Subject: Studio easel with a drawer, 10,000 a year

Hello,

We supply art schools and home painters, and want our own floor-standing wooden studio easel with a drawer for paints. Our customers work in small rooms, sometimes sitting and sometimes standing. We expect to sell 10,000 a year and need a factory cost of no more than 45 dollars.

It should take canvases up to 800 mm high, on stretchers up to 38 mm thick, weighing up to 5 kg. The canvas should lean back 10 to 15 degrees. Its bottom edge must set anywhere from 600 to 850 mm above the floor, by hand and without tools. The top of the canvas must stay held against an upward push of 50 N. People also lean on whatever carries the canvas, so allow for 100 N at its end.

The drawer needs at least 300 by 220 mm inside, 50 mm high, for 2 kg of paints. It should open at least 180 mm with a pull of no more than 20 N all the way, and not fall out by accident. Painters also want to carry it to a table. Above it we want a flat place for a palette and jars, 3 kg in all, and somewhere to lay a few wet brushes.

In use it may take up 550 by 550 mm of floor with the drawer shut. Lowered, it must stand under a 1.65 m shelf. For the holidays it should fold to 200 mm thick or less; a screwdriver is fine for that. One person carries it upstairs, so please keep it under 7 kg.

It lives indoors, in heated rooms that are dry in winter and damp in summer.

Regards,
Purchasing, art supplies

# The design

**What the easel has to carry**

The worst case is a 5 kg canvas at full height, 100 N at the end of the ledge, 3 kg on the tray and 2 kg in the drawer. I take hand-tight as 1 N·m on an M6 thread and a hand's hardest as 2.5 N·m. With pull = torque / (0.2 × 6 mm), that is 830 N and 2,080 N.

**Standing up in a small room**

1. **Four legs, not three.** With the mast up, the weight of an 800 mm canvas falls about 290 mm behind the front feet. A tripod filling the whole 550 by 550 mm would leave 275 × (1 − 290/550) = 130 mm to each side of that weight. Two uprights and two rear legs leave 212 mm on feet only 425 mm wide.

2. **The drawer box is the brace.** The uprights lean 13 degrees. Each rear leg hangs from a pivot behind its upright, and the box is bolted to all four legs, which closes a triangle on each side. No separate stay is needed, which serves the cost. One rear foot carries about 85 N at worst. At the box bolt, 130 mm inboard of the foot, that bends the 20 × 30 mm leg with 11 N·m, or 3.7 MPa across the drilled section.

3. **Folding.** With the two rear box bolts out, the box swings down on its front bolts and the legs fold in. The drawer front is 381 mm wide, so it passes between uprights 385 mm apart.

**Reaching 850 mm and still fitting under the shelf**

4. **The mast moves with the ledge.** On one fixed mast, an 800 mm canvas at 850 mm reaches 850 + 800 × cos 13° = 1,629 mm. Under the 1.65 m shelf that leaves 21 mm for a top clamp, which is too little. So a 1,000 mm mast slides on a fixed centre post and carries ledge and clamp with it. It travels 446 mm, from the lower rail to the top rail.

5. **A dovetail guide.** The post runs 157 mm above the top rail and carries a 220 mm dovetail key in a groove in the mast's back. At full height 211 mm of key is still engaged. A 100 N hand at the ledge's end, 212 mm off centre, then puts 100 × 212 / 211 = 100 N on the key's flanks.

6. **A friction lock, not a ratchet.** A ratchet needs a toothed rack and a pawl, and sets in steps. Two bolts passing beside the post, a cleat and two wing nuts cost less and set at any height. A single central bolt would need a 446 mm slot through the post. Hand-tight, the front of the post alone gives 2 × 830 × 0.2 = 330 N, against about 160 N of canvas, hand and moving parts. Wave washers keep some drag as the nuts are eased.

**Holding the canvas**

7. **Ledge.** Its seat is 43 mm deep between an 8 mm lip and a low rear rim. A batten beneath carries it and the lock bolts.

8. **Top clamp.** A bolt through a slot in the mast would cut into the dovetail groove. Instead a steel hook reaches round the mast into two rebates in its rear edges, where it passes post and rail. A 38 mm knob draws it forward. Hand-tight, each pair of faces gives 830 × 0.2 = 165 N, so even one pair exceeds 50 N.

9. **Hook steel.** At 2,080 N each lip pulls 1,040 N, 16.25 mm from the centre. Across the 3 mm back, beside its square hole, that is 1,040 × 16.25 / 50 = 337 MPa. S355 yields at 355, and a mild drawing steel would bend. A margin of only 5 % on a guessed torque doesn't show that the hook holds, so its back must be made thicker before release.

**A drawer that stays in, and comes out**

10. **Box.** Two identical 4 mm plywood panels form the tray and the drawer's floor. The tray lies below a rim whose back is notched for brushes. T-nut flanges sit 1.5 mm deep in the box sides, clear of the drawer.

11. **Drawer.** Waxed beech sides run on the plywood with 1 mm of play a side. Metal runners would pull more lightly, but they cost more and take width. A turn button inside the back meets a stop under the tray at 185 mm. Turned level, it lets the drawer out.

**Making 10,000 a year**

- Beech frame, mast and clamp parts: planed bar and offcuts, sawn, routed and drilled in jigs. Grain runs along each bar, and sliding faces get 0.5 mm of play a side for damp summers.
- Box and drawer walls: thin beech board, grooved and rebated so that no joint relies on end grain alone.
- Panels: plywood, sawn only. It hardly moves with damp, so it can be glued in its grooves.
- Guide key, drawer stop and turn button: strip, cut to length.
- Leg brackets (1.5 mm DC01): progressive die. At 20,000 a year I estimate 0.31 dollars each, against 0.84 for laser cutting and bending.
- Clamp hook: blanked and lipped in a die, its walls then closed on a brake, because a punch would be trapped in the finished C.
- Finish: stain under lacquer, with hard wax oil on the key and drawer sides; yellow zinc on the brackets and hook.
- Bought: knob, bolts, wing nuts, T-nuts, washers, screws and dowels, all in standard sizes.

**Putting it together**

1. Glue the box round its two panels, with the T-nuts and drawer stop in place.
2. Glue up the drawer and screw on its turn button.
3. Join ledge, batten and mast; join jaw and clamp body.
4. Dowel the post onto the lower rail, glue the top rail into its halving, then dowel and screw both rails between the uprights.
5. Screw on the key and brackets, bolt in the box, then the rear legs.
6. Feed the mast onto the key from above. Only then drive in the lock bolts, which would otherwise meet the top rail. Add cleat, washers and wing nuts.
7. Fit hook, bolt and knob to the clamp and slide it on from above.
8. Push in the drawer with its button level, then turn the button upright.

**Check against the brief**

- Canvas 800 mm high: met, about 880 mm with the hook's lips fully on the mast.
- Stretcher 38 mm: met, 43 mm at the ledge and 44 mm under the jaw.
- Lean 10 to 15 degrees: met, 13.
- Bottom edge 600 to 850 mm, without tools: met, about 533 to 968 mm.
- 5 kg canvas and 100 N on the ledge: holds by calculation; to be tested.
- 50 N upwards at the clamp: holds by calculation; to be tested.
- Drawer inside: met, 339 × 251 mm clear of the button, and 61 mm high at the back.
- Drawer opens 180 mm, is stopped, and can be carried away: met, 185 mm.
- Pull of 20 N all the way: not shown. At the stop, with the paints spread evenly, drawer and paints weigh 31 N, centred 75 mm ahead of the floor's front edge, with the drawer's tail 77 mm behind it. The tray presses down with 31 × 75 / 77 = 30 N and the floor up with 61 N; at a friction of 0.2 that makes 18 N. The pull would pass 20 N near 190 mm and reach 24 N at 200 mm, so the stop halts the drawer at 185 mm. 18 N is close for a guessed friction, and paints lying 30 mm further forward make it 21 N. Box and drawer must therefore be made longer, and the pull must be measured with 2 kg of paints.
- 3 kg on the tray: to be tested. Brush rest: met, five notches.
- Floor 550 × 550 mm: met, 455 × 455 mm over the wing nuts and the fully raised mast.
- Under 1.65 m when lowered: met, 1,475 mm.
- Folded 200 mm: met, 57 mm ahead of the uprights' front plane and 77 mm behind it, 134 mm in all.
- Under 7 kg: met, 5.9 kg (6.6 litres of beech at 0.72, 1.2 of plywood at 0.65, and about 0.4 kg of fittings).
- 45 dollars: not costed, so still open; parts, labour and finishing have to be priced. The friction lock, the box as brace, wooden runners, plain bar sections and the stamped brackets serve it.

Weak spots, of which I accept all but the first two:

- With both wing nuts well undone, the mast drops unless the painter holds the ledge, and can hurt someone. Safe lowering is therefore **missed**. Before release the mast needs a spring catch on coarse notches, opened by hand and tested with a 5 kg canvas; that costs part of what point 6 saves, but the nuts still set any height. Still to be worked out are the catch's place beside post and cleat, the spacing of its notches, and a spring and nose that stop a mast already falling. The model does not have this catch yet.
- Empty and fully raised, the easel tips sideways at 58 N × 212 / 1,910 = 6.4 N at the mast's top. Even feet 550 mm wide and a full 7 kg (69 N), the most the brief allows, would give only 69 × 275 / 1,910 = 9.9 N, so the instructions must say to lower the mast when it is empty, for 58 × 212 / 1,475 = 8.3 N. That is still only a light push, so the hazard stays open: Purchasing must be asked whether a wider and heavier base than the brief allows may be used.
- At 2.5 N·m the lock bolts' heads press on the batten with 11 MPa and may mark it; at 1 N·m it is 4.5 MPa.
- The box bolts' heads bear on the legs without washers.
- Box and leg spacing are both 385 mm, so the box needs fitting with care.
- A 914 mm (36 inch) canvas does not fit; it would need a longer mast.

design.py (build123d, millimetres) builds the pieces and their assembly, and ends with product, the parts list, where each made piece names the folder of its shop programs. Its other words: bodies: what moves as one, the first standing still; joins: how the copies of a body hold; joints: a tree, each at 0 in the pose drawn; after: joints that move first; holds_by: the pair that keeps a setting, or hand, or load; lifted: off the floor for this move; stops: copies that meet at the end of a range; order: each copy with the way it comes from, and how far; show: about six seconds of the product at work; comes_out: pulls right out; carries: the load of its use; yearly: how many are made in a year; spec: the ratings, loads, sizes and flows of such a product.

FILE: design.py
"""Wooden H-frame studio easel with a sliding mast and a drawer."""
from collections import namedtuple
from math import cos, degrees, radians, tan

from build123d import *


# Stand. On the leaning frame y runs back from the uprights' fronts and z up along them.
LEAN, SPLAY = 13, 22.5  # uprights and rear legs, from the vertical
INNER = 385  # between the legs
LEG_W, LEG_D = 20, 30
UPRIGHT_L, UPRIGHT_R = 1055, 6
RAIL_H, RAIL_T = 32, 15
LOWER_RAIL_Z, TOP_RAIL_Z = 497, 997
PIVOT_Z, PIVOT_OUT = 606, 32
EDGE, BOARD_EDGE = 2, 1  # radii on the long edges of planed bars and of boards
FIT, PLAY = 0.2, 0.5  # in a glued housing, and a side where wood slides

# Fastenings
BOLT_D, BOLT_HOLE = 6, 6.5  # M6
DRIVE_HOLE = 5.9  # for a coach bolt that is hammered home
PIVOT_D, PIVOT_HOLE = 5, 5.5  # M5
SCREW_D, SCREW_HOLE, SCREW_HEAD, PILOT = 3.5, 4, 7, 2.5
SUNK = 0.5  # countersunk heads lie so far under the wood
SHORT_SCREW, LEDGE_SCREW, LONG_SCREW = 16, 30, 40
DOWEL_D, DOWEL_L, DOWEL_IN, DOWEL_PITCH = 6, 30, 13, 18
TNUT_HOLE, TNUT_SEAT_D, TNUT_SEAT = 7.5, 20, 1.5  # for an M6 T-nut
WASHER_D, WASHER_T = 18, 1.6  # ISO 7093 M6, wide enough not to crush the wood
WAVE_D, WAVE_T = 12, 0.5  # DIN 137 M6 wave washer, pressed flat

# Leg bracket
BRACKET_T, BRACKET_H, BRACKET_HEEL, BRACKET_TIP, BRACKET_R = 1.5, 30, 6, 20, 8
BRACKET_GAP, BRACKET_PITCH = LEG_W + 0.6, 18

# Mast and ledge. Here y runs back from the mast's front and z up from its foot.
MAST_W, MAST_T, MAST_L, MAST_R = 38, 20, 1000, 22
MAST_Z = 572  # its foot on the frame, as set
TRACK_W, TRACK_DEEP = 6, 4  # rebates in its rear edges, where the clamp's hook passes post and rail
TRACK_Z = 70  # they run out above the foot, which the height lock squeezes
DOVETAIL_W, DOVETAIL_DEEP, DOVETAIL_ANGLE = 20, 8, 60  # in the mast's back
KEY_L, KEY_PITCH, KEY_LAND = 220, 90, 1
HORN_W, HORN_L, HORN_SHOULDER = 22, 157, 3  # the post runs on above the top rail, behind the mast
LEDGE_D, LEDGE_T, LEDGE_H, LIP = 55, 11, 16, 8
BATTEN_H, BATTEN_T = 22, 24
HOUSING = 4  # of the mast in ledge and batten
LEDGE_SCREW_PITCH = 300
LOCK_PITCH = 90
CLEAT_L, CLEAT_BRIDGE, CLEAT_DRAW = 130, 24, 3  # length, thickness behind the post, and gap to the batten

# Top clamp. Here z runs up from the face that bears on the canvas.
CANVAS = 705  # between ledge and clamp, as set
BODY_W, BODY_H, BODY_T, BODY_R, BODY_SEAT = 64, 91, 31, 8, 10
JAW_L, JAW_D, JAW_H, JAW_LIP = 104, 31, 15, 12
JAW_PITCH = 20
KNOB_Z = 52
HOOK_T, HOOK_L, HOOK_BEND = 3, 40, 5
HOOK_SQUARE, NECK_R = 6.6, 1  # for the square neck of an ISO 8678 M6 bolt
HOOK_CLEAR, HOOK_DRAW, HOOK_PLAY, POCKET_R = 4.5, 2, 1, 3  # room behind it, before it, round it and in the corners
KNOB_D, KNOB_CORE, LOBES, LOBE_D = 38, 26, 5, 11
KNOB_H, KNOB_HEAD, KNOB_HUB, KNOB_DRAFT = 27, 12, 20, 3
KNOB_PARTING, KNOB_VALLEY_R, KNOB_TOP_R = 19, 4, 3
KNOB_THREAD = 16

# Box and drawer. Here y runs back from the box's front and z up from its underside.
BOX_BOLT_Z = 314  # above the floor
BOX_D, BOX_H, BOX_T, BOX_R = 285, 105, 12, 8
PLY, GROOVE, GROOVE_LIP = 4, 5, 5
RIM = 12  # above the tray
STRIP_D, STRIP_H, STRIP_NOSE, STRIP_R = 16, 12, 8, 4
NOTCHES, NOTCH_D, NOTCH_PITCH, NOTCH_X = 5, 14, 30, 35
FRONT_H, FRONT_T, FRONT_R, FRONT_Z, FINGER_D = 94, 18, 8, 2, 28
DRAWER_D, DRAWER_T, DRAWER_PLAY = 270, 10, 1
HOUSED, HOUSING_R = 8, 2  # of its sides in its front
DRAWER_OUT = 185  # further out, the tipping drawer drags too hard
BOX_SWING = -261, 51  # freed, it turns on its front bolts until it meets the ledge's batten or the lower rail
STOP_L, STOP_D, STOP_T = 60, 20, 8  # under the tray
BUTTON_L, BUTTON_W, BUTTON_T = 32, 16, 9

# What follows from these
FRAME = Rot(-LEAN, 0, 0)
LEG_X = (INNER + LEG_W) / 2
RAIL_Y = LEG_D - RAIL_T / 2
POST_Z, POST_TOP = LOWER_RAIL_Z + RAIL_H / 2, TOP_RAIL_Z + RAIL_H / 2 + HORN_L
POST_L, LAP_Z = POST_TOP - POST_Z, TOP_RAIL_Z - POST_Z
HORN_R = (MAST_W - HORN_W) / 2
HORN_Z = POST_L - HORN_L + HORN_SHOULDER + HORN_R
PIVOT = (FRAME * Pos(0, LEG_D + PIVOT_OUT, PIVOT_Z)).position
REAR_L = PIVOT.Z / cos(radians(SPLAY))
# A freed rear leg swings until it meets the upright's foot one way, and its top the other
LEG_FOLD = -LEAN - SPLAY - degrees((PIVOT_OUT - LEG_D / 2) / (PIVOT_Z - LEG_D * tan(radians(LEAN))))
LEG_SWING = 180 - LEAN - SPLAY - degrees((PIVOT_OUT - LEG_D / 2) / (UPRIGHT_L - UPRIGHT_R - PIVOT_Z))
FRONT_BOLT_Y = BOX_BOLT_Z * tan(radians(LEAN)) + LEG_D / 2 / cos(radians(LEAN))
REAR_BOLT_Y = PIVOT.Y + (PIVOT.Z - BOX_BOLT_Z) * tan(radians(SPLAY))
BOX_Y = (FRONT_BOLT_Y + REAR_BOLT_Y - BOX_D) / 2
BRACKET_OUT = PIVOT_OUT + BRACKET_TIP / 2
FLARE = 1 / tan(radians(DOVETAIL_ANGLE))
KEY_Z, KEY_T = POST_L - KEY_L / 2, DOVETAIL_DEEP - PLAY
KEY_NECK = DOVETAIL_W - 2 * (DOVETAIL_DEEP * FLARE + PLAY)
KEY_W = KEY_NECK + 2 * (KEY_T - KEY_LAND) * FLARE
KEY_SECTION = [(side * x, y) for side in (1, -1) for x, y in [(KEY_W / 2, -KEY_T), (KEY_W / 2, KEY_LAND - KEY_T), (KEY_NECK / 2, 0)][::side]]
DOVETAIL_END = POST_L + DOVETAIL_W / 2
MAST_DROP, MAST_RISE = MAST_Z - POST_Z, TOP_RAIL_Z - RAIL_H / 2 - MAST_Z - BATTEN_H
SEAT_W = MAST_W + 2 * PLAY
LEDGE_L, BATTEN_L = INNER + 2 * LEG_W, INNER - 4 * PLAY
LEDGE_Y, BATTEN_Y, CLEAT_Y = HOUSING - LEDGE_D, HOUSING - BATTEN_T, HOUSING + CLEAT_DRAW
CLEAT_NOTCH = MAST_T + RAIL_T - CLEAT_Y
CLEAT_T = CLEAT_NOTCH + CLEAT_BRIDGE
BODY_Y = BODY_SEAT - BODY_T
HOOK_W, HOOK_GRIP = MAST_W + 2 * (HOOK_BEND + HOOK_T), TRACK_W - PLAY
HOOK_H = HOOK_CLEAR + MAST_T - TRACK_DEEP + 2 * HOOK_T
HOOK_Y = -HOOK_CLEAR - HOOK_T
POCKET_W, POCKET_L, POCKET_DEEP = HOOK_W + 2 * HOOK_PLAY, HOOK_L + 2 * HOOK_PLAY, BODY_SEAT - HOOK_Y + HOOK_DRAW
CLAMP_Z = BATTEN_H + LEDGE_T + CANVAS
CLAMP_DROP = CANVAS + LEDGE_T - LEDGE_H - JAW_LIP
GROOVE_W = PLY + FIT
BOX_IN = INNER - 2 * BOX_T
TRAY_Z = BOX_H - RIM - PLY
PANEL_W, PANEL_D = BOX_IN + 2 * (GROOVE - PLAY), BOX_D - STRIP_NOSE - BOX_T + GROOVE - PLAY
DRAWER_Z = GROOVE_LIP + PLY
FINGER_Z = FRONT_Z - DRAWER_Z + FRONT_H / 2
DRAWER_H = TRAY_Z - DRAWER_Z - 2 * PLAY
DRAWER_IN = BOX_IN - 2 * (DRAWER_PLAY + DRAWER_T)
FRONT_W = INNER - 4 * DRAWER_PLAY  # it passes between the uprights when the box is folded
BACK_H = DRAWER_H - STOP_T - 2 * PLAY
BUTTON_Z = BACK_H - BUTTON_W / 2 - 2 * PLAY
STOP_Y = DRAWER_D - DRAWER_T - BUTTON_T - DRAWER_OUT
BOTTOM_W, BOTTOM_D = DRAWER_IN + 2 * (GROOVE - PLAY), DRAWER_D - DRAWER_T + 2 * (GROOVE - PLAY)
SIDES = (-1, 1)
X, Y, Z = Vector(1, 0, 0), Vector(0, 1, 0), Vector(0, 0, 1)
LOW, MID, HIGH = Align.MIN, Align.CENTER, Align.MAX

Drilled = namedtuple("Drilled", "at along d depth countersink", defaults=[0])


def pair(pitch):
    return -pitch / 2, pitch / 2


def facing(at, out):
    """A place whose z axis points out of the work."""
    return Plane(at, z_dir=out).location


def drill(holes):
    for hole in holes:
        with Locations(facing(hole.at, -hole.along)):
            if hole.countersink:
                CounterSinkHole(hole.d / 2, hole.countersink / 2, hole.depth, 90)
            else:
                Hole(hole.d / 2, hole.depth)


def screw_hole(at, along, depth):
    return Drilled(at, along, SCREW_HOLE, depth, SCREW_HEAD + 2 * SUNK)


def pilot(at, along, screw, through):
    """For a countersunk screw that comes through so much wood."""
    return Drilled(at, along, PILOT, screw + SUNK - through + 0.5)


def upright_holes(side):
    inside = -side * LEG_W / 2
    bolt_z = BOX_BOLT_Z / cos(radians(LEAN)) + LEG_D / 2 * tan(radians(LEAN))
    dowels = [Drilled((inside, RAIL_Y, rail + z), X * side, DOWEL_D, DOWEL_IN + 1)
              for rail in (LOWER_RAIL_Z, TOP_RAIL_Z) for z in pair(DOWEL_PITCH)]
    pilots = [Drilled((0, LEG_D, PIVOT_Z + z), -Y, PILOT, SHORT_SCREW) for z in pair(BRACKET_PITCH)]
    return dowels + pilots + [Drilled((inside, LEG_D / 2, bolt_z), X * side, BOLT_HOLE, LEG_W)]


def rail_screw_holes(side):
    return [screw_hole((side * LEG_W / 2, RAIL_Y, rail), X * -side, LEG_W) for rail in (LOWER_RAIL_Z, TOP_RAIL_Z)]


# Holes, each in the coordinates of its piece
REAR_LEG_HOLES = [Drilled((LEG_W / 2, 0, 0), -X, PIVOT_HOLE, LEG_W),
                  Drilled((LEG_W / 2, 0, BOX_BOLT_Z / cos(radians(SPLAY)) - REAR_L), -X, BOLT_HOLE, LEG_W)]
RAIL_DOWELS = [Drilled((side * INNER / 2, 0, z), X * -side, DOWEL_D, DOWEL_L - DOWEL_IN + 1) for side in SIDES for z in pair(DOWEL_PITCH)]
RAIL_HOLES = RAIL_DOWELS + [pilot((side * INNER / 2, 0, 0), X * -side, LONG_SCREW, LEG_W) for side in SIDES]
LOWER_RAIL_HOLES = RAIL_HOLES + [Drilled((x, 0, RAIL_H / 2), -Z, DOWEL_D, DOWEL_IN + 1) for x in pair(DOWEL_PITCH)]
POST_HOLES = [Drilled((x, 0, 0), Z, DOWEL_D, DOWEL_L - DOWEL_IN + 1) for x in pair(DOWEL_PITCH)]
KEY_HOLES = [screw_hole((0, -KEY_T, n * KEY_PITCH), Y, KEY_T) for n in (-1, 0, 1)]
POST_PILOTS = [pilot((0, -RAIL_T / 2, KEY_Z + hole.at[2]), Y, SHORT_SCREW, KEY_T) for hole in KEY_HOLES]
MAST_HOLES = [screw_hole((0, MAST_T - DOVETAIL_DEEP, BATTEN_H + LEDGE_T / 2), -Y, MAST_T - DOVETAIL_DEEP)]
LEDGE_HOLES = [screw_hole((x, BATTEN_Y / 2, LEDGE_T), -Z, LEDGE_T) for x in pair(LEDGE_SCREW_PITCH)]
LEDGE_PILOT = [pilot((0, 0, LEDGE_T / 2), -Y, LEDGE_SCREW, MAST_T - DOVETAIL_DEEP)]
BATTEN_HOLES = [Drilled((x, HOUSING, BATTEN_H / 2), -Y, DRIVE_HOLE, BATTEN_T) for x in pair(LOCK_PITCH)]
BATTEN_PILOTS = [pilot((x, BATTEN_Y / 2, BATTEN_H), -Z, LEDGE_SCREW, LEDGE_T) for x in pair(LEDGE_SCREW_PITCH)]
CLEAT_HOLES = [Drilled((x, 0, BATTEN_H / 2), Y, BOLT_HOLE, CLEAT_T) for x in pair(LOCK_PITCH)]
BODY_HOLES = [screw_hole((x, 0, JAW_H / 2), -Y, -BODY_Y) for x in pair(JAW_PITCH)]
KNOB_HOLE = [Drilled((0, BODY_SEAT - POCKET_DEEP, KNOB_Z), -Y, BOLT_HOLE, BODY_T - POCKET_DEEP)]
JAW_PILOTS = [pilot((x, 0, JAW_H / 2), -Y, LONG_SCREW, -BODY_Y) for x in pair(JAW_PITCH)]
BUTTON_HOLE = [screw_hole((0, -BUTTON_T, 0), Y, BUTTON_T)]
BUTTON_PILOT = [pilot((0, 0, BUTTON_Z), Y, SHORT_SCREW, BUTTON_T)]


def t_nut_holes(side):
    return [Drilled((0, y - BOX_Y, BOX_H / 2), X * side, TNUT_HOLE, BOX_T) for y in (FRONT_BOLT_Y, REAR_BOLT_Y)]


def make_upright(side):
    with BuildPart() as upright:
        with BuildSketch():
            RectangleRounded(LEG_W, LEG_D, EDGE, align=(MID, LOW))
        extrude(amount=UPRIGHT_L)
        with BuildSketch(Plane.YZ) as outline:
            Polygon((0, 0), (LEG_D, LEG_D * tan(radians(LEAN))), (LEG_D, UPRIGHT_L), (0, UPRIGHT_L), align=None)
            fillet(outline.vertices().group_by(Axis.Y)[-1], UPRIGHT_R)
        extrude(amount=LEG_W, both=True, mode=Mode.INTERSECT)
        drill(upright_holes(side) + rail_screw_holes(side))
    return upright.part


def make_left_upright():
    return make_upright(-1)


def make_right_upright():
    return make_upright(1)


def make_rear_leg():
    """About its pivot."""
    heel = LEG_D / 2 * tan(radians(SPLAY))
    with BuildPart() as leg:
        with BuildSketch(Plane.XY.offset(LEG_D / 2)):
            RectangleRounded(LEG_W, LEG_D, EDGE)
        extrude(amount=-REAR_L - LEG_D)
        with BuildSketch(Plane.YZ):
            Polygon((-LEG_D / 2, 0), (-LEG_D / 2, heel - REAR_L), (LEG_D / 2, -heel - REAR_L), (LEG_D / 2, 0), align=None)
            Circle(LEG_D / 2)
        extrude(amount=LEG_W, both=True, mode=Mode.INTERSECT)
        drill(REAR_LEG_HOLES)
    return leg.part


def make_rail(holes):
    with BuildPart() as rail:
        with BuildSketch(Plane.YZ):
            RectangleRounded(RAIL_T, RAIL_H, BOARD_EDGE)
        extrude(amount=INNER / 2, both=True)
        drill(holes)
    return rail.part


def make_top_rail():
    """Halved with the centre post."""
    with BuildPart() as rail:
        add(make_rail(RAIL_HOLES))
        Box(MAST_W + FIT, RAIL_T, RAIL_H, align=(MID, HIGH, MID), mode=Mode.SUBTRACT)
    return rail.part


def make_lower_rail():
    return make_rail(LOWER_RAIL_HOLES)


def make_centre_post():
    """Stands on the lower rail; the mast slides on its front and the cleat on its back."""
    with BuildPart() as post:
        with BuildSketch():
            RectangleRounded(MAST_W, RAIL_T, BOARD_EDGE)
        extrude(amount=POST_L)
        with Locations((0, 0, LAP_Z)):
            Box(MAST_W, RAIL_T, RAIL_H + FIT, align=(MID, LOW, MID), mode=Mode.SUBTRACT)
        with BuildSketch(Plane.XZ), Locations([(x, POST_L) for x in pair(MAST_W)]):
            SlotCenterToCenter(2 * (POST_L - HORN_Z), 2 * HORN_R, rotation=90)
        extrude(amount=RAIL_T, both=True, mode=Mode.SUBTRACT)
        drill(POST_HOLES + POST_PILOTS)
    return post.part


def make_guide_key():
    # A dovetail strip on the top of the post, which guides the mast over 210 mm or more at any height
    with BuildPart() as key:
        with BuildSketch():
            Polygon(*KEY_SECTION, align=None)
        extrude(amount=KEY_L / 2, both=True)
        drill(KEY_HOLES)
    return key.part


def make_leg_bracket():
    """A U with its base on z = 0 and x along the upright."""
    width = BRACKET_GAP + 2 * BRACKET_T
    with BuildPart() as bracket:
        with BuildSketch(Plane.YZ):
            RectangleRounded(width, 2 * BRACKET_OUT, 2 * BRACKET_T, align=(MID, LOW))
            offset(amount=-BRACKET_T, mode=Mode.SUBTRACT)
        extrude(amount=BRACKET_H / 2, both=True)
        with BuildSketch(Plane.XZ) as cheek:
            half = [(BRACKET_H / 2, 0), (BRACKET_H / 2, BRACKET_HEEL), (BRACKET_TIP / 2, BRACKET_OUT)]
            Polygon(*half, *[(-x, z) for x, z in reversed(half)], align=None)
            fillet(cheek.vertices().group_by(Axis.Y)[-1], BRACKET_R)
        extrude(amount=width, both=True, mode=Mode.INTERSECT)
        drill([Drilled((x, 0, 0), Z, SCREW_HOLE, BRACKET_T) for x in pair(BRACKET_PITCH)])
        drill([Drilled((0, -width / 2, PIVOT_OUT), Y, PIVOT_HOLE, width)])
    return bracket.part


def make_mast():
    with BuildPart() as mast:
        with BuildSketch():
            RectangleRounded(MAST_W, MAST_T, EDGE, align=(MID, LOW))
        extrude(amount=MAST_L)
        with BuildSketch(Plane.XZ.offset(-MAST_T)), Locations([(x, MAST_L) for x in pair(MAST_W)]):
            SlotCenterToCenter(2 * (MAST_L - TRACK_Z), 2 * TRACK_W, rotation=90)
        extrude(amount=TRACK_DEEP, mode=Mode.SUBTRACT)
        with BuildSketch(Plane.XZ):
            Rectangle(2 * MAST_R, MAST_L - MAST_R, align=(MID, LOW))
            with Locations((0, MAST_L - MAST_R)):
                Circle(MAST_R)
        extrude(amount=-MAST_T, mode=Mode.INTERSECT)
        with BuildSketch(Plane.XZ.offset(DOVETAIL_DEEP - MAST_T)):
            SlotCenterToCenter(2 * DOVETAIL_END, DOVETAIL_W, rotation=90)
        extrude(amount=-DOVETAIL_DEEP, taper=90 - DOVETAIL_ANGLE, mode=Mode.SUBTRACT)
        drill(MAST_HOLES)
    return mast.part


def make_ledge():
    """The canvas stands between its lip and a rear rim that is flush with the mast."""
    with BuildPart() as ledge:
        with BuildSketch(Plane.YZ) as profile:
            with Locations((LEDGE_Y, 0)):
                RectangleRounded(LEDGE_D, LEDGE_H, EDGE, align=(LOW, LOW))
            with Locations((0, LEDGE_T)):
                Rectangle(LEDGE_D - LIP - HOUSING, LEDGE_H, align=(HIGH, LOW), mode=Mode.SUBTRACT)
            fillet(profile.vertices().group_by(Axis.Y)[-1].sort_by(Axis.X)[1], EDGE)
        extrude(amount=LEDGE_L / 2, both=True)
        Box(MAST_W + FIT, HOUSING, LEDGE_H, align=(MID, LOW, LOW), mode=Mode.SUBTRACT)
        drill(LEDGE_HOLES + LEDGE_PILOT)
    return ledge.part


def make_ledge_batten():
    """Carries the ledge; the mast's foot is housed in its back."""
    with BuildPart() as batten:
        with BuildSketch(Plane.YZ), Locations((BATTEN_Y, 0)):
            RectangleRounded(BATTEN_T, BATTEN_H, BOARD_EDGE, align=(LOW, LOW))
        extrude(amount=BATTEN_L / 2, both=True)
        Box(MAST_W + FIT, HOUSING, BATTEN_H, align=(MID, LOW, LOW), mode=Mode.SUBTRACT)
        drill(BATTEN_HOLES + BATTEN_PILOTS)
    return batten.part


def make_lock_cleat():
    # It straddles post and mast, and stops on either rail; two wing nuts draw it against the post's back
    with BuildPart() as cleat:
        with BuildSketch(Plane.YZ):
            RectangleRounded(CLEAT_T, BATTEN_H, EDGE, align=(LOW, LOW))
        extrude(amount=CLEAT_L / 2, both=True)
        Box(SEAT_W, CLEAT_NOTCH, BATTEN_H, align=(MID, LOW, LOW), mode=Mode.SUBTRACT)
        drill(CLEAT_HOLES)
    return cleat.part


def make_clamp_body():
    with BuildPart() as body:
        with BuildSketch(), Locations((0, BODY_Y)):
            RectangleRounded(BODY_W, BODY_T, EDGE, align=(MID, LOW))
        extrude(amount=BODY_H)
        with BuildSketch(Plane.XZ) as outline:
            Rectangle(BODY_W, BODY_H, align=(MID, LOW))
            fillet(outline.vertices().group_by(Axis.Y)[-1], BODY_R)
        extrude(amount=BODY_T, both=True, mode=Mode.INTERSECT)
        Box(SEAT_W, BODY_SEAT, BODY_H, align=(MID, LOW, LOW), mode=Mode.SUBTRACT)
        with BuildSketch(Plane.XZ.offset(-BODY_SEAT)), Locations((0, KNOB_Z)):
            RectangleRounded(POCKET_W, POCKET_L, POCKET_R)
        extrude(amount=POCKET_DEEP, mode=Mode.SUBTRACT)
        drill(BODY_HOLES + KNOB_HOLE)
    return body.part


def make_clamp_jaw():
    """Its lip reaches down in front of the canvas."""
    with BuildPart() as jaw:
        with BuildSketch(Plane.YZ) as profile:
            with Locations((0, JAW_H)):
                RectangleRounded(JAW_D, JAW_H + JAW_LIP, EDGE, align=(HIGH, HIGH))
            Rectangle(JAW_D - LIP, JAW_LIP, align=(HIGH, HIGH), mode=Mode.SUBTRACT)
            fillet(profile.vertices().group_by(Axis.Y)[0].sort_by(Axis.X)[-1], EDGE)
        extrude(amount=JAW_L / 2, both=True)
        drill(JAW_PILOTS)
    return jaw.part

def make_clamp_hook():
    # A C with its back on z = 0 and x along the mast, behind whose edges its ends run
    with BuildPart() as hook:
        with BuildSketch(Plane.YZ):
            RectangleRounded(HOOK_W, HOOK_H, HOOK_BEND + HOOK_T, align=(MID, LOW))
            offset(amount=-HOOK_T, mode=Mode.SUBTRACT)
            with Locations((0, HOOK_H)):
                Rectangle(MAST_W - 2 * HOOK_GRIP, HOOK_H, mode=Mode.SUBTRACT)
        extrude(amount=HOOK_L / 2, both=True)
        tips = hook.edges().filter_by(Axis.Z).filter_by_position(Axis.Z, HOOK_H - HOOK_T, HOOK_H)
        fillet(tips, EDGE)
        with BuildSketch():
            RectangleRounded(HOOK_SQUARE, HOOK_SQUARE, NECK_R)
        extrude(amount=HOOK_T, mode=Mode.SUBTRACT)
    return hook.part

def make_box_side(side):
    """Its inner face is x = 0."""
    with BuildPart() as wall:
        with BuildSketch(Plane.XZ):
            with Locations((side * BOX_T / 2, 0)):
                RectangleRounded(BOX_T, BOX_H, BOARD_EDGE, align=(MID, LOW))
            with Locations((0, GROOVE_LIP), (0, TRAY_Z)):
                Rectangle(2 * GROOVE, GROOVE_W, align=(MID, LOW), mode=Mode.SUBTRACT)
        extrude(amount=-BOX_D)
        with BuildSketch(Plane.YZ) as outline:
            Rectangle(BOX_D, BOX_H, align=(LOW, LOW))
            fillet(outline.vertices().group_by(Axis.Y)[-1].sort_by(Axis.X)[0], BOX_R)
        extrude(amount=BOX_T, both=True, mode=Mode.INTERSECT)
        with Locations((0, BOX_D, 0)):
            Box(2 * GROOVE, BOX_T, BOX_H, align=(MID, HIGH, LOW), mode=Mode.SUBTRACT)
        with Locations([facing(hole.at, -hole.along) for hole in t_nut_holes(side)]):
            CounterBoreHole(TNUT_HOLE / 2, TNUT_SEAT_D / 2, TNUT_SEAT)
    return wall.part


def make_left_box_side():
    return make_box_side(-1)


def make_right_box_side():
    return make_box_side(1)


def make_box_back():
    """Its inner face is y = 0; brushes lie in the notches."""
    with BuildPart() as back:
        with BuildSketch(Plane.YZ):
            RectangleRounded(BOX_T, BOX_H, BOARD_EDGE, align=(LOW, LOW))
            with Locations((0, GROOVE_LIP), (0, TRAY_Z)):
                Rectangle(GROOVE, GROOVE_W, align=(LOW, LOW), mode=Mode.SUBTRACT)
        extrude(amount=BOX_IN / 2 + GROOVE, both=True)
        with BuildSketch(Plane.XZ), Locations([(NOTCH_X + n * NOTCH_PITCH, BOX_H) for n in range(NOTCHES)]):
            Circle(NOTCH_D / 2)
        extrude(amount=-BOX_T, mode=Mode.SUBTRACT)
    return back.part


def make_front_strip():
    """Lips the tray's front edge; a tongue at each end enters the tray's groove."""
    with BuildPart() as strip:
        with BuildSketch(Plane.YZ):
            Rectangle(STRIP_D, STRIP_H, align=(LOW, LOW))
            with Locations((STRIP_NOSE, 0)):
                Rectangle(STRIP_D, PLY, align=(LOW, LOW), mode=Mode.SUBTRACT)
        extrude(amount=PANEL_W / 2, both=True)
        fillet(strip.edges().filter_by(Axis.X).group_by(Axis.Z)[-1], STRIP_R)
        with Locations([(x, 0, PLY) for x in pair(BOX_IN + 2 * GROOVE)]):
            Box(2 * GROOVE, STRIP_D, STRIP_H, align=(MID, LOW, LOW), mode=Mode.SUBTRACT)
    return strip.part


def make_panel(width, depth):
    with BuildPart() as panel:
        Box(width, depth, PLY, align=(MID, LOW, LOW))
    return panel.part


def make_box_panel():
    """The tray, and the floor that the drawer slides on."""
    return make_panel(PANEL_W, PANEL_D)


def make_drawer_bottom():
    return make_panel(BOTTOM_W, BOTTOM_D)


def make_drawer_front():
    """Its back is y = 0, and z = 0 is the drawer's underside."""
    with BuildPart() as front:
        with Locations((0, 0, FINGER_Z)):
            Box(FRONT_W, FRONT_T, FRONT_H, align=(MID, HIGH, MID))
        fillet(front.edges().group_by(Axis.Y)[0], FRONT_R)
        drill([Drilled((0, 0, FINGER_Z), -Y, FINGER_D, FRONT_T)])
        fillet(front.edges().filter_by(GeomType.CIRCLE).group_by(Axis.Y)[0], EDGE)
        with BuildSketch(Plane.XZ), Locations([(x, DRAWER_H / 2) for x in pair(DRAWER_IN + DRAWER_T)]):
            RectangleRounded(DRAWER_T + FIT, DRAWER_H + HOUSING_R, HOUSING_R)
        extrude(amount=HOUSED, mode=Mode.SUBTRACT)
        with Locations((0, 0, GROOVE_LIP)):
            Box(DRAWER_IN, GROOVE, GROOVE_W, align=(MID, HIGH, LOW), mode=Mode.SUBTRACT)
    return front.part


def make_drawer_side(side):
    # Its inner face is x = 0, and y = 0 the back of the drawer's front
    with BuildPart() as wall:
        with BuildSketch(Plane.XZ.offset(HOUSED)):
            with Locations((side * DRAWER_T / 2, 0)):
                RectangleRounded(DRAWER_T, DRAWER_H, BOARD_EDGE, align=(MID, LOW))
            with Locations((0, GROOVE_LIP)):
                Rectangle(2 * GROOVE, GROOVE_W, align=(MID, LOW), mode=Mode.SUBTRACT)
        extrude(amount=-DRAWER_D - HOUSED)
        with Locations((0, DRAWER_D, 0)):
            Box(2 * GROOVE, DRAWER_T, DRAWER_H, align=(MID, HIGH, LOW), mode=Mode.SUBTRACT)
    return wall.part


def make_left_drawer_side():
    return make_drawer_side(-1)


def make_right_drawer_side():
    return make_drawer_side(1)


def make_drawer_back():
    # Its inner face is y = 0; it is low enough to pass under the stop
    with BuildPart() as back:
        with BuildSketch(Plane.YZ):
            RectangleRounded(DRAWER_T, BACK_H, BOARD_EDGE, align=(LOW, LOW))
            with Locations((0, GROOVE_LIP)):
                Rectangle(GROOVE, GROOVE_W, align=(LOW, LOW), mode=Mode.SUBTRACT)
        extrude(amount=DRAWER_IN / 2 + GROOVE, both=True)
        drill(BUTTON_PILOT)
    return back.part


def make_drawer_stop():
    # Glued under the tray
    with BuildPart() as stop:
        Box(STOP_L, STOP_D, STOP_T, align=(MID, HIGH, HIGH))
    return stop.part


def make_turn_button():
    # Upright, it meets the stop; turned level, it lets the drawer in and out
    with BuildPart() as button:
        with BuildSketch():
            RectangleRounded(BUTTON_W, BUTTON_T, BOARD_EDGE, align=(MID, HIGH))
        extrude(amount=BUTTON_L / 2, both=True)
        drill(BUTTON_HOLE)
    return button.part


# Bought parts
def cross_recess(top, width):
    with Locations((0, 0, top)):
        for angle in (0, 90):
            Box(width, width / 6, width * 0.6, rotation=(0, 0, angle), mode=Mode.SUBTRACT)


def make_pan_screw(d, length, head_d, head_h):
    with BuildPart() as screw:
        Cylinder(head_d / 2, head_h, align=(MID, MID, LOW))
        fillet(screw.edges().sort_by(Axis.Z)[-1], head_h * 0.55)
        Cylinder(d / 2, length, align=(MID, MID, HIGH))
        cross_recess(head_h, d)
    return screw.part


def make_cup_bolt(length, head_d, head_h):
    with BuildPart() as bolt:
        with BuildSketch(Plane.XZ):
            with BuildLine():
                Polyline((0, head_h), (0, -length), (BOLT_D / 2, -length), (BOLT_D / 2, 0), (head_d / 2, 0), (head_d / 2, 0.6))
                TangentArc((0, head_h), (head_d / 2, 0.6), tangent=(1, 0))
            make_face()
        revolve()
    return bolt.part


def make_lock_bolt():
    # DIN 603 M6, with the large head for wood. Its square neck is driven into the batten's plain hole and isn't drawn
    return make_cup_bolt(90, 16.5, 3.8)


def make_hook_bolt():
    # ISO 8678 M6; its square neck keeps it from turning in the hook
    with BuildPart() as bolt:
        add(make_cup_bolt(30, 14.2, 3.6))
        with BuildSketch():
            RectangleRounded(6.4, 6.4, NECK_R)
        extrude(amount=-3)
    return bolt.part


def make_knob():
    # Drawn in one with its brass insert
    with BuildPart() as knob:
        with BuildSketch(Plane.XY.offset(KNOB_PARTING)) as star:
            Circle(KNOB_CORE / 2)
            with PolarLocations((KNOB_D - LOBE_D) / 2, LOBES):
                Circle(LOBE_D / 2)
            fillet(star.vertices().sort_by_distance((0, 0, 0))[:2 * LOBES], KNOB_VALLEY_R)
        extrude(amount=KNOB_H - KNOB_PARTING, taper=KNOB_DRAFT)
        extrude(knob.faces().sort_by(Axis.Z)[0], amount=KNOB_PARTING + KNOB_HEAD - KNOB_H, taper=KNOB_DRAFT)
        fillet(knob.edges().group_by(Axis.Z)[-1], KNOB_TOP_R)
        fillet(knob.edges().group_by(Axis.Z)[0], EDGE)
        with BuildSketch(Plane.XY.offset(KNOB_H - KNOB_HEAD)):
            Circle(KNOB_HUB / 2)
        extrude(amount=KNOB_HEAD - KNOB_H, taper=KNOB_DRAFT)
        Hole(BOLT_D / 2, KNOB_THREAD)
    return knob.part


def make_wood_screw(length):
    r = SCREW_D / 2
    with BuildPart() as screw:
        with BuildSketch(Plane.XZ):
            Polygon((0, 0), (0, -length), (r, 4.2 - length), (r, -r), (SCREW_HEAD / 2, 0), align=None)
        revolve()
        cross_recess(0, SCREW_D)
    return screw.part


def make_wing_nut(d):
    """DIN 315: the M6 nut, to which the M5 is similar."""
    with BuildPart() as nut:
        with BuildSketch(Plane.XZ) as wings:
            Polygon((4, 1), (15, 11), (13, 15.6), (9, 15.6), (4, 7.8), align=None)
            fillet(wings.vertices().filter_by_position(Axis.X, 8, 16), 2.5)
            mirror(about=Plane.YZ)
        extrude(amount=1.2, both=True)
        Cone(6, 4.8, 7.8, align=(MID, MID, LOW))
        Hole(BOLT_D / 2)
        scale(by=d / BOLT_D, about=(0, 0, 0))
    return nut.part


def make_t_nut():
    # M6 x 9, hammered in from inside the box; drawn without its prongs
    with BuildPart() as nut:
        Cylinder(9.5, 1.3, align=(MID, MID, HIGH))
        Cylinder(3.79, 9, align=(MID, MID, LOW))
        Hole(BOLT_D / 2)
    return nut.part


def make_washer(d, thickness):
    with BuildPart() as washer:
        Cylinder(d / 2, thickness, align=(MID, MID, LOW))
        Hole(3.2)
    return washer.part


def make_dowel():
    # Drawn without its flutes, and 0.1 under size for the glue
    with BuildPart() as dowel:
        Cylinder((DOWEL_D - 0.1) / 2, DOWEL_L, align=(MID, MID, LOW))
        chamfer(dowel.edges().filter_by(GeomType.CIRCLE), 0.5)
    return dowel.part


def mouths(place, holes):
    return [place * facing(hole.at, -hole.along) for hole in holes]


def heads(place, holes):
    return [at * Pos(0, 0, -SUNK) for at in mouths(place, holes)]


UP, BACK = (FRAME * Pos(Z)).position, (FRAME * Pos(Y)).position
UPRIGHTS = {side: FRAME * Pos(side * LEG_X, 0, 0) for side in SIDES}
POST = FRAME * Pos(0, RAIL_Y, POST_Z)
TOP_RAIL, LOWER_RAIL = FRAME * Pos(0, RAIL_Y, TOP_RAIL_Z), FRAME * Pos(0, RAIL_Y, LOWER_RAIL_Z)
KEY = POST * Pos(0, -RAIL_T / 2, KEY_Z)
BRACKETS = [FRAME * Plane((side * LEG_X, LEG_D, PIVOT_Z), x_dir=Z, z_dir=Y).location for side in SIDES]
PIVOTS = [Plane(PIVOT + X * side * LEG_X, x_dir=BACK.rotate(Axis.X, 45), z_dir=X * side).location for side in SIDES]
BOX_BOLTS = [facing((side * INNER / 2, y, BOX_BOLT_Z), X * side) for side in SIDES for y in (FRONT_BOLT_Y, REAR_BOLT_Y)]
MAST = FRAME * Pos(0, LEG_D - RAIL_T - MAST_T, MAST_Z)
LEDGE = MAST * Pos(0, 0, BATTEN_H)
LOCKS = [MAST * Plane((x, CLEAT_Y + CLEAT_T, BATTEN_H / 2), x_dir=Z, z_dir=Y).location for x in pair(LOCK_PITCH)]
CLAMP = MAST * Pos(0, 0, CLAMP_Z)
HOOK = CLAMP * Plane((0, HOOK_Y, KNOB_Z), x_dir=Z, z_dir=Y).location
KNOB = CLAMP * Plane((0, BODY_Y - WASHER_T, KNOB_Z), x_dir=-Z, z_dir=-Y).location
BOX = Pos(0, BOX_Y, BOX_BOLT_Z - BOX_H / 2)
DRAWER = BOX * Pos(0, 0, DRAWER_Z)
BUTTON = DRAWER * Pos(0, DRAWER_D - DRAWER_T, BUTTON_Z)

if __name__ == "__main__":
    rear_leg, bracket, panel = make_rear_leg(), make_leg_bracket(), make_box_panel()
    dowel, washer, wing_nut = make_dowel(), make_washer(WASHER_D, WASHER_T), make_wing_nut(BOLT_D)
    cheek = BRACKET_GAP / 2 + BRACKET_T
    assembly = Compound(children=[
        UPRIGHTS[-1] * make_left_upright(),  # Left upright-1
        UPRIGHTS[1] * make_right_upright(),  # Right upright-1
        TOP_RAIL * make_top_rail(),  # Top rail-1
        LOWER_RAIL * make_lower_rail(),  # Lower rail-1
        POST * make_centre_post(),  # Centre post-1
        *[at * Pos(0, 0, DOWEL_IN - DOWEL_L) * dowel for rail in (LOWER_RAIL, TOP_RAIL) for at in mouths(rail, RAIL_DOWELS)],  # Dowel
        *[at * Pos(0, 0, DOWEL_IN - DOWEL_L) * dowel for at in mouths(POST, POST_HOLES)],  # Dowel
        *[at * make_wood_screw(LONG_SCREW) for side in SIDES for at in heads(UPRIGHTS[side], rail_screw_holes(side))],  # Rail screw
        KEY * make_guide_key(),  # Guide key-1
        *[at * make_wood_screw(SHORT_SCREW) for at in heads(KEY, KEY_HOLES)],  # Key screw
        *[at * bracket for at in BRACKETS],  # Leg bracket
        *[at * Pos(x, 0, BRACKET_T) * make_pan_screw(SCREW_D, SHORT_SCREW, 6.6, 2.9) for at in BRACKETS for x in pair(BRACKET_PITCH)],  # Bracket screw
        *[Pos(PIVOT + X * side * LEG_X) * Rot(SPLAY, 0, 0) * rear_leg for side in SIDES],  # Rear leg
        *[at * Pos(0, 0, -cheek) * Rot(180, 0, 0) * make_pan_screw(PIVOT_D, 35, 9.5, 3.7) for at in PIVOTS],  # Pivot bolt
        *[at * Pos(0, 0, cheek) * make_wing_nut(PIVOT_D) for at in PIVOTS],  # Pivot nut
        BOX * Pos(-BOX_IN / 2, 0, 0) * make_left_box_side(),  # Left box side-1
        BOX * Pos(BOX_IN / 2, 0, 0) * make_right_box_side(),  # Right box side-1
        BOX * Pos(0, BOX_D - BOX_T, 0) * make_box_back(),  # Box back-1
        BOX * Pos(0, 0, TRAY_Z) * make_front_strip(),  # Front strip-1
        *[BOX * Pos(0, STRIP_NOSE, z) * panel for z in (GROOVE_LIP, TRAY_Z)],  # Box panel
        BOX * Pos(0, STOP_Y, TRAY_Z) * make_drawer_stop(),  # Drawer stop-1
        *[at * Pos(0, 0, TNUT_SEAT - BOX_T) * make_t_nut() for at in BOX_BOLTS],  # T-nut
        *[at * Pos(0, 0, LEG_W) * make_pan_screw(BOLT_D, 30, 12, 4.6) for at in BOX_BOLTS],  # Box bolt
        DRAWER * make_drawer_front(),  # Drawer front-1
        DRAWER * Pos(-DRAWER_IN / 2, 0, 0) * make_left_drawer_side(),  # Left drawer side-1
        DRAWER * Pos(DRAWER_IN / 2, 0, 0) * make_right_drawer_side(),  # Right drawer side-1
        DRAWER * Pos(0, DRAWER_D - DRAWER_T, 0) * make_drawer_back(),  # Drawer back-1
        DRAWER * Pos(0, PLAY - GROOVE, GROOVE_LIP) * make_drawer_bottom(),  # Drawer bottom-1
        BUTTON * make_turn_button(),  # Turn button-1
        heads(BUTTON, BUTTON_HOLE)[0] * make_wood_screw(SHORT_SCREW),  # Button screw-1
        MAST * make_mast(),  # Mast-1
        MAST * make_ledge_batten(),  # Ledge batten-1
        LEDGE * make_ledge(),  # Ledge-1
        *[at * make_wood_screw(LEDGE_SCREW) for at in heads(LEDGE, LEDGE_HOLES) + heads(MAST, MAST_HOLES)],  # Ledge screw
        MAST * Pos(0, CLEAT_Y, 0) * make_lock_cleat(),  # Lock cleat-1
        *[MAST * facing((x, BATTEN_Y, BATTEN_H / 2), -Y) * make_lock_bolt() for x in pair(LOCK_PITCH)],  # Lock bolt
        *[at * washer for at in LOCKS],  # Washer
        *[at * Pos(0, 0, WASHER_T) * make_washer(WAVE_D, WAVE_T) for at in LOCKS],  # Wave washer
        *[at * Pos(0, 0, WASHER_T + WAVE_T) * Rot(0, 0, turn) * wing_nut for at, turn in zip(LOCKS, (60, 0))],  # Lock nut
        CLAMP * make_clamp_body(),  # Clamp body-1
        CLAMP * Pos(0, BODY_Y, 0) * make_clamp_jaw(),  # Clamp jaw-1
        *[at * make_wood_screw(LONG_SCREW) for at in heads(CLAMP, BODY_HOLES)],  # Jaw screw
        HOOK * make_clamp_hook(),  # Clamp hook-1
        HOOK * Pos(0, 0, HOOK_T) * make_hook_bolt(),  # Hook bolt-1
        KNOB * Pos(0, 0, -WASHER_T) * washer,  # Washer-3
        KNOB * make_knob(),  # Knob-1
    ])

STAIN, YELLOW_ZINC = "#41343a varnish", "brass"
WAX = "#41343a wax"  # on the stain, where wood slides
BEECH = ["Left upright", "Right upright", "Top rail", "Lower rail", "Centre post", "Rear leg", "Left box side",
         "Right box side", "Box back", "Front strip", "Drawer stop", "Drawer front", "Drawer back", "Turn button",
         "Mast", "Ledge batten", "Ledge", "Lock cleat", "Clamp body", "Clamp jaw"]
WAXED = ["Guide key", "Left drawer side", "Right drawer side"]
HANDS, BOX_BOLT_OUT = ("left", "right"), 31 * 360  # turned until it is clear of the leg


def made(name, material, finish):
    return {name: {"folder": name.lower().replace(" ", "_"), "material": material, "finish": finish}}


def bought(name, what, **more):
    return {name: {"bought": what, "material": "steel", "finish": YELLOW_ZINC, **more}}


def copies(name, *numbers):
    return [f"{name}-{n}" for n in numbers]


def put(names, way, travel):
    return {"put": names, "from": way, "travel": travel}


def glued(copy, *others):
    return [[copy, other, "glue"] for other in others]


def m6(male, start, end):
    return {"male": male, "d": BOLT_D, "pitch": 1, "from": [0, 0, start], "to": [0, 0, end]}


product = {
    "name": "Studio easel with sliding mast and drawer",
    "yearly": 10000,
    "pieces": {
        **{name: made(name, "beech", STAIN)[name] for name in BEECH},
        **{name: made(name, "beech", WAX)[name] for name in WAXED},
        **made("Box panel", "plywood", STAIN),
        **made("Drawer bottom", "plywood", STAIN),
        **made("Leg bracket", "steel DC01", YELLOW_ZINC),
        **made("Clamp hook", "structural steel S355", YELLOW_ZINC),
        "Knob": {"bought": "five-lobe star knob 38 mm, phenolic, brass insert M6 x 16", "material": "bakelite",
                 "finish": "black plastic", "threads": [m6(False, 0, KNOB_THREAD)]},
        "Dowel": {"bought": "fluted beech dowel 6 x 30", "material": "beech", "finish": "beech"},
        **bought("T-nut", "pronged T-nut M6 x 9", threads=[m6(False, 0, 9)]),
        **bought("Rail screw", "WOOD 3.5x40", finish="blackened steel"),
        **bought("Key screw", "WOOD 3.5x16"),
        **bought("Button screw", "WOOD 3.5x16"),
        **bought("Ledge screw", "WOOD 3.5x30"),
        **bought("Jaw screw", "WOOD 3.5x40"),
        **bought("Bracket screw", "pan head wood screw 3.5 x 16",
                 threads=[{"male": True, "d": SCREW_D, "pitch": -1.6, "from": [0, 0, 0], "to": [0, 0, -SHORT_SCREW]}]),
        **bought("Box bolt", "ISO7045 M6x30"),
        **bought("Pivot bolt", "ISO7045 M5x35"),
        **bought("Lock bolt", "cup head square neck bolt DIN 603 M6 x 90", threads=[m6(True, -72, -90)]),
        **bought("Hook bolt", "cup head square neck bolt ISO 8678 M6 x 30", threads=[m6(True, -12, -30)]),
        **bought("Pivot nut", "DIN315 M5"),
        **bought("Lock nut", "DIN315 M6"),
        **bought("Washer", "large washer ISO 7093 M6, 6.4 x 18 x 1.6"),
        **bought("Wave washer", "DIN137 M6"),  # keeps a drag on the mast while the nuts are eased
    },

    "bodies": {
        "stand": [],  # the pivots come out only to knock it down, and stay with it here
        "box": ["Left box side-1", "Right box side-1", "Box back-1", "Front strip-1", "Drawer stop-1",
                *copies("Box panel", 1, 2), *copies("T-nut", 1, 2, 3, 4), *copies("Box bolt", 1, 3)],
        "left leg": ["Rear leg-1"],
        "right leg": ["Rear leg-2"],
        "left bolt": ["Box bolt-2"],
        "right bolt": ["Box bolt-4"],
        # The cleat floats on the lock bolts once the nuts are slack
        "mast": ["Mast-1", "Ledge batten-1", "Ledge-1", "Lock cleat-1", *copies("Ledge screw", 1, 2, 3),
                 *copies("Lock bolt", 1, 2), *copies("Washer", 1, 2), *copies("Wave washer", 1, 2)],
        "left nut": ["Lock nut-1"],
        "right nut": ["Lock nut-2"],
        # Hook and bolt float in their pocket once the knob is slack
        "clamp": ["Clamp body-1", "Clamp jaw-1", *copies("Jaw screw", 1, 2), "Clamp hook-1", "Hook bolt-1", "Washer-3"],
        "knob": ["Knob-1"],
        "drawer": ["Drawer front-1", "Left drawer side-1", "Right drawer side-1", "Drawer back-1", "Drawer bottom-1", "Button screw-1"],
        "button": ["Turn button-1"],
    },

    "joins": [
        *glued("Left upright-1", *copies("Dowel", 1, 2, 5, 6)),
        *glued("Right upright-1", *copies("Dowel", 3, 4, 7, 8)),
        *glued("Lower rail-1", *copies("Dowel", 1, 2, 3, 4, 9, 10)),
        *glued("Top rail-1", *copies("Dowel", 5, 6, 7, 8)),
        *glued("Centre post-1", *copies("Dowel", 9, 10), "Top rail-1", "Guide key-1"),
        *glued("Left box side-1", "Box back-1", "Front strip-1", *copies("Box panel", 1, 2)),
        *glued("Right box side-1", "Box back-1", "Front strip-1", *copies("Box panel", 1, 2)),
        *glued("Box back-1", *copies("Box panel", 1, 2)),
        *glued("Box panel-2", "Front strip-1", "Drawer stop-1"),
        *glued("Left drawer side-1", "Drawer front-1", "Drawer back-1", "Drawer bottom-1"),
        *glued("Right drawer side-1", "Drawer front-1", "Drawer back-1", "Drawer bottom-1"),
        *glued("Drawer bottom-1", "Drawer front-1", "Drawer back-1"),
        *glued("Ledge batten-1", "Ledge-1", "Mast-1"),
        *glued("Ledge-1", "Mast-1"),
        *glued("Clamp body-1", "Clamp jaw-1"),
        # The shanks are a drive fit, and the square necks bite into the wood
        *[[bolt, "Ledge batten-1", "press"] for bolt in copies("Lock bolt", 1, 2)],
        # A T-nut holds by its prongs, and by its flange under the bolt's pull
        *[[f"T-nut-{n}", "Left box side-1" if n < 3 else "Right box side-1", "press"] for n in (1, 2, 3, 4)],
    ],
    "joints": [
        {"name": "height", "type": "slide", "on": "stand", "moves": "mast", "at": KEY.position, "axis": UP,
         "range": [-MAST_DROP, MAST_RISE], "after": {"left nut": 180, "right nut": 180}, "holds_by": ["Lock cleat-1", "Centre post-1"]},
        *[{"name": nut, "type": "screw", "on": "mast", "moves": nut, "at": at.position, "axis": BACK, "pitch": 1,
           "range": [0, 9 * 360], "comes_out": True}
          for nut, at in zip(("left nut", "right nut"), LOCKS)],
        # It grips canvases to 890 high; above that it only slides off the mast
        {"name": "clamp", "type": "slide", "on": "mast", "moves": "clamp", "at": HOOK.position, "axis": UP,
         "range": [-CLAMP_DROP, MAST_L - CLAMP_Z], "comes_out": True, "after": {"knob": 180}, "holds_by": ["Clamp hook-1", "Mast-1"]},
        {"name": "knob", "type": "screw", "on": "clamp", "moves": "knob", "at": KNOB.position, "axis": -BACK, "pitch": 1,
         "range": [0, 13 * 360], "comes_out": True},
        # With its rear bolts out and its tray cleared, the box folds down between the uprights, the drawer's front uppermost
        {"name": "box", "type": "hinge", "on": "stand", "moves": "box", "at": BOX_BOLTS[0].position, "axis": X,
         "range": list(BOX_SWING), "after": {f"{hand} bolt": BOX_BOLT_OUT for hand in HANDS}, "lifted": True,
         "holds_by": ["Box bolt-2", "Rear leg-1"]},
        {"name": "drawer", "type": "slide", "on": "box", "moves": "drawer", "at": DRAWER.position, "axis": -Y,
         "range": [0, DRAWER_OUT]},
        {"name": "button", "type": "hinge", "on": "drawer", "moves": "button", "at": BUTTON.position, "axis": Y,
         "holds_by": ["Button screw-1", "Turn button-1"]},
        *[{"name": f"{hand} bolt", "type": "screw", "on": "box", "moves": f"{hand} bolt", "at": at.position, "axis": X * side, "pitch": 1,
           "range": [0, BOX_BOLT_OUT], "comes_out": True} for hand, side, at in zip(HANDS, SIDES, BOX_BOLTS[1::2])],
        # To fold a leg its pivot nut, which squeezes the bracket's cheeks onto it, is slackened too
        *[{"name": f"{hand} leg", "type": "hinge", "on": "stand", "moves": f"{hand} leg", "at": at.position, "axis": X,
           "range": [LEG_FOLD, LEG_SWING], "after": {f"{hand} bolt": BOX_BOLT_OUT}, "lifted": True,
           "holds_by": [f"Box bolt-{2 * n}", f"Rear leg-{n}"]} for n, hand, at in zip((1, 2), HANDS, PIVOTS)],
    ],
    "stops": [
        {"joint": "height", "at": -MAST_DROP, "between": ["Lock cleat-1", "Lower rail-1"]},
        {"joint": "height", "at": MAST_RISE, "between": ["Lock cleat-1", "Top rail-1"]},
        {"joint": "clamp", "at": -CLAMP_DROP, "between": ["Clamp jaw-1", "Ledge-1"]},
        {"joint": "drawer", "at": 0, "between": ["Drawer front-1", "Left box side-1"]},
        {"joint": "drawer", "at": DRAWER_OUT, "between": ["Turn button-1", "Drawer stop-1"]},
        *[{"joint": f"{hand} leg", "at": angle, "between": [f"Rear leg-{n}", f"{hand.title()} upright-1"]}
          for n, hand in zip((1, 2), HANDS) for angle in (LEG_FOLD, LEG_SWING)],
    ],
    "order": [
        put(["Lower rail-1"], UP, 40),
        put(copies("Dowel", 9, 10), UP, 20),
        put(["Centre post-1"], UP, 20),
        put(["Top rail-1"], BACK, 20),
        put(copies("Dowel", 1, 2, 5, 6), -X, 20),
        put(copies("Dowel", 3, 4, 7, 8), X, 20),
        put(["Left upright-1"], -X, 20),
        put(["Right upright-1"], X, 20),
        put(copies("Rail screw", 1, 2), -X, 50),
        put(copies("Rail screw", 3, 4), X, 50),
        put(["Guide key-1"], -BACK, 20),
        put(copies("Key screw", 1, 2, 3), -BACK, 20),
        put(copies("Leg bracket", 1, 2), BACK, 20),
        put(copies("Bracket screw", 1, 2, 3, 4), BACK, 60),
        {"group": "right side", "steps": [{"put": ["Right box side-1"]}, put(copies("T-nut", 3, 4), -X, 20)]},
        {"group": "box", "steps": [
            {"put": ["Left box side-1"]},
            put(copies("T-nut", 1, 2), X, 20),
            put(copies("Box panel", 1, 2), X, 20),
            put(["Drawer stop-1"], -Z, 20),
            put(["Box back-1"], Y, 20),
            put(["Front strip-1"], -Y, 20),
            put(["@right side"], X, 20)]},
        put(["@box"], Y, 100),
        put(["Box bolt-1"], -X, 40),
        put(["Box bolt-3"], X, 40),
        put(copies("Rear leg", 1, 2), Y, 100),
        put(["Pivot bolt-1"], X, 40),
        put(["Pivot bolt-2"], -X, 40),
        put(["Pivot nut-1", "Box bolt-2"], -X, 40),
        put(["Pivot nut-2", "Box bolt-4"], X, 40),
        {"group": "mast", "steps": [
            {"put": ["Ledge batten-1"]},
            put(["Ledge-1"], UP, 20),
            put(copies("Ledge screw", 1, 2), UP, 40),
            put(["Mast-1"], BACK, 20),
            put(["Ledge screw-3"], BACK, 40)]},
        put(["@mast"], UP, 620),
        put(copies("Lock bolt", 1, 2), -BACK, 100),
        put(["Lock cleat-1"], BACK, 80),
        put(copies("Washer", 1, 2), BACK, 20),
        put(copies("Wave washer", 1, 2), BACK, 20),
        put(copies("Lock nut", 1, 2), BACK, 20),
        {"group": "clamp", "steps": [
            {"put": ["Clamp body-1"]},
            put(["Clamp jaw-1"], -BACK, 20),
            put(copies("Jaw screw", 1, 2), BACK, 60),
            put(["Clamp hook-1"], BACK, 30),
            put(["Hook bolt-1"], BACK, 50),
            put(["Washer-3"], -BACK, 20),
            put(["Knob-1"], -BACK, 20)]},
        put(["@clamp"], UP, 280),
        {"group": "drawer", "steps": [
            {"put": ["Left drawer side-1"]},
            put(["Drawer bottom-1"], X, 20),
            put(["Drawer back-1"], Y, 20),
            put(["Right drawer side-1"], X, 20),
            put(["Turn button-1"], -Y, 20),
            put(["Button screw-1"], -Y, 20),
            put(["Drawer front-1"], -Y, 20)]},
        put(["@drawer"], -Y, BOX_D),  # with its button turned level
    ],
    "show": [
        {"move": {"knob": 180, "left nut": 180, "right nut": 180}, "seconds": 0.6},
        {"move": {"clamp": -250}, "seconds": 1},
        {"move": {"height": 300}, "seconds": 1.4},
        {"move": {"knob": 0, "left nut": 0, "right nut": 0}, "seconds": 0.6},
        {"move": {"drawer": 180}, "seconds": 1.2},
        {"move": {"drawer": 0}, "seconds": 1.2},
    ],
    "carries": [{"on": ["Ledge-1"], "newtons": 50}, {"on": ["Drawer bottom-1"], "newtons": 20}],
    "spec": {"size": [455, 452, 1533], "grams": 5900, "use": "household, indoor",
             "loads": [{"on": "Clamp jaw-1", "newtons": 50, "way": UP}, {"on": "Box panel-2", "newtons": 30, "way": -Z},
                       {"on": "Ledge-1", "newtons": 100, "way": -Z, "at": (LEDGE * Pos(INNER / 2, -LEDGE_D / 2, LEDGE_T)).position},
                       *[{"joint": joint, "newton_metres": 2.5} for joint in ("knob", "left nut", "right nut")]]},
}
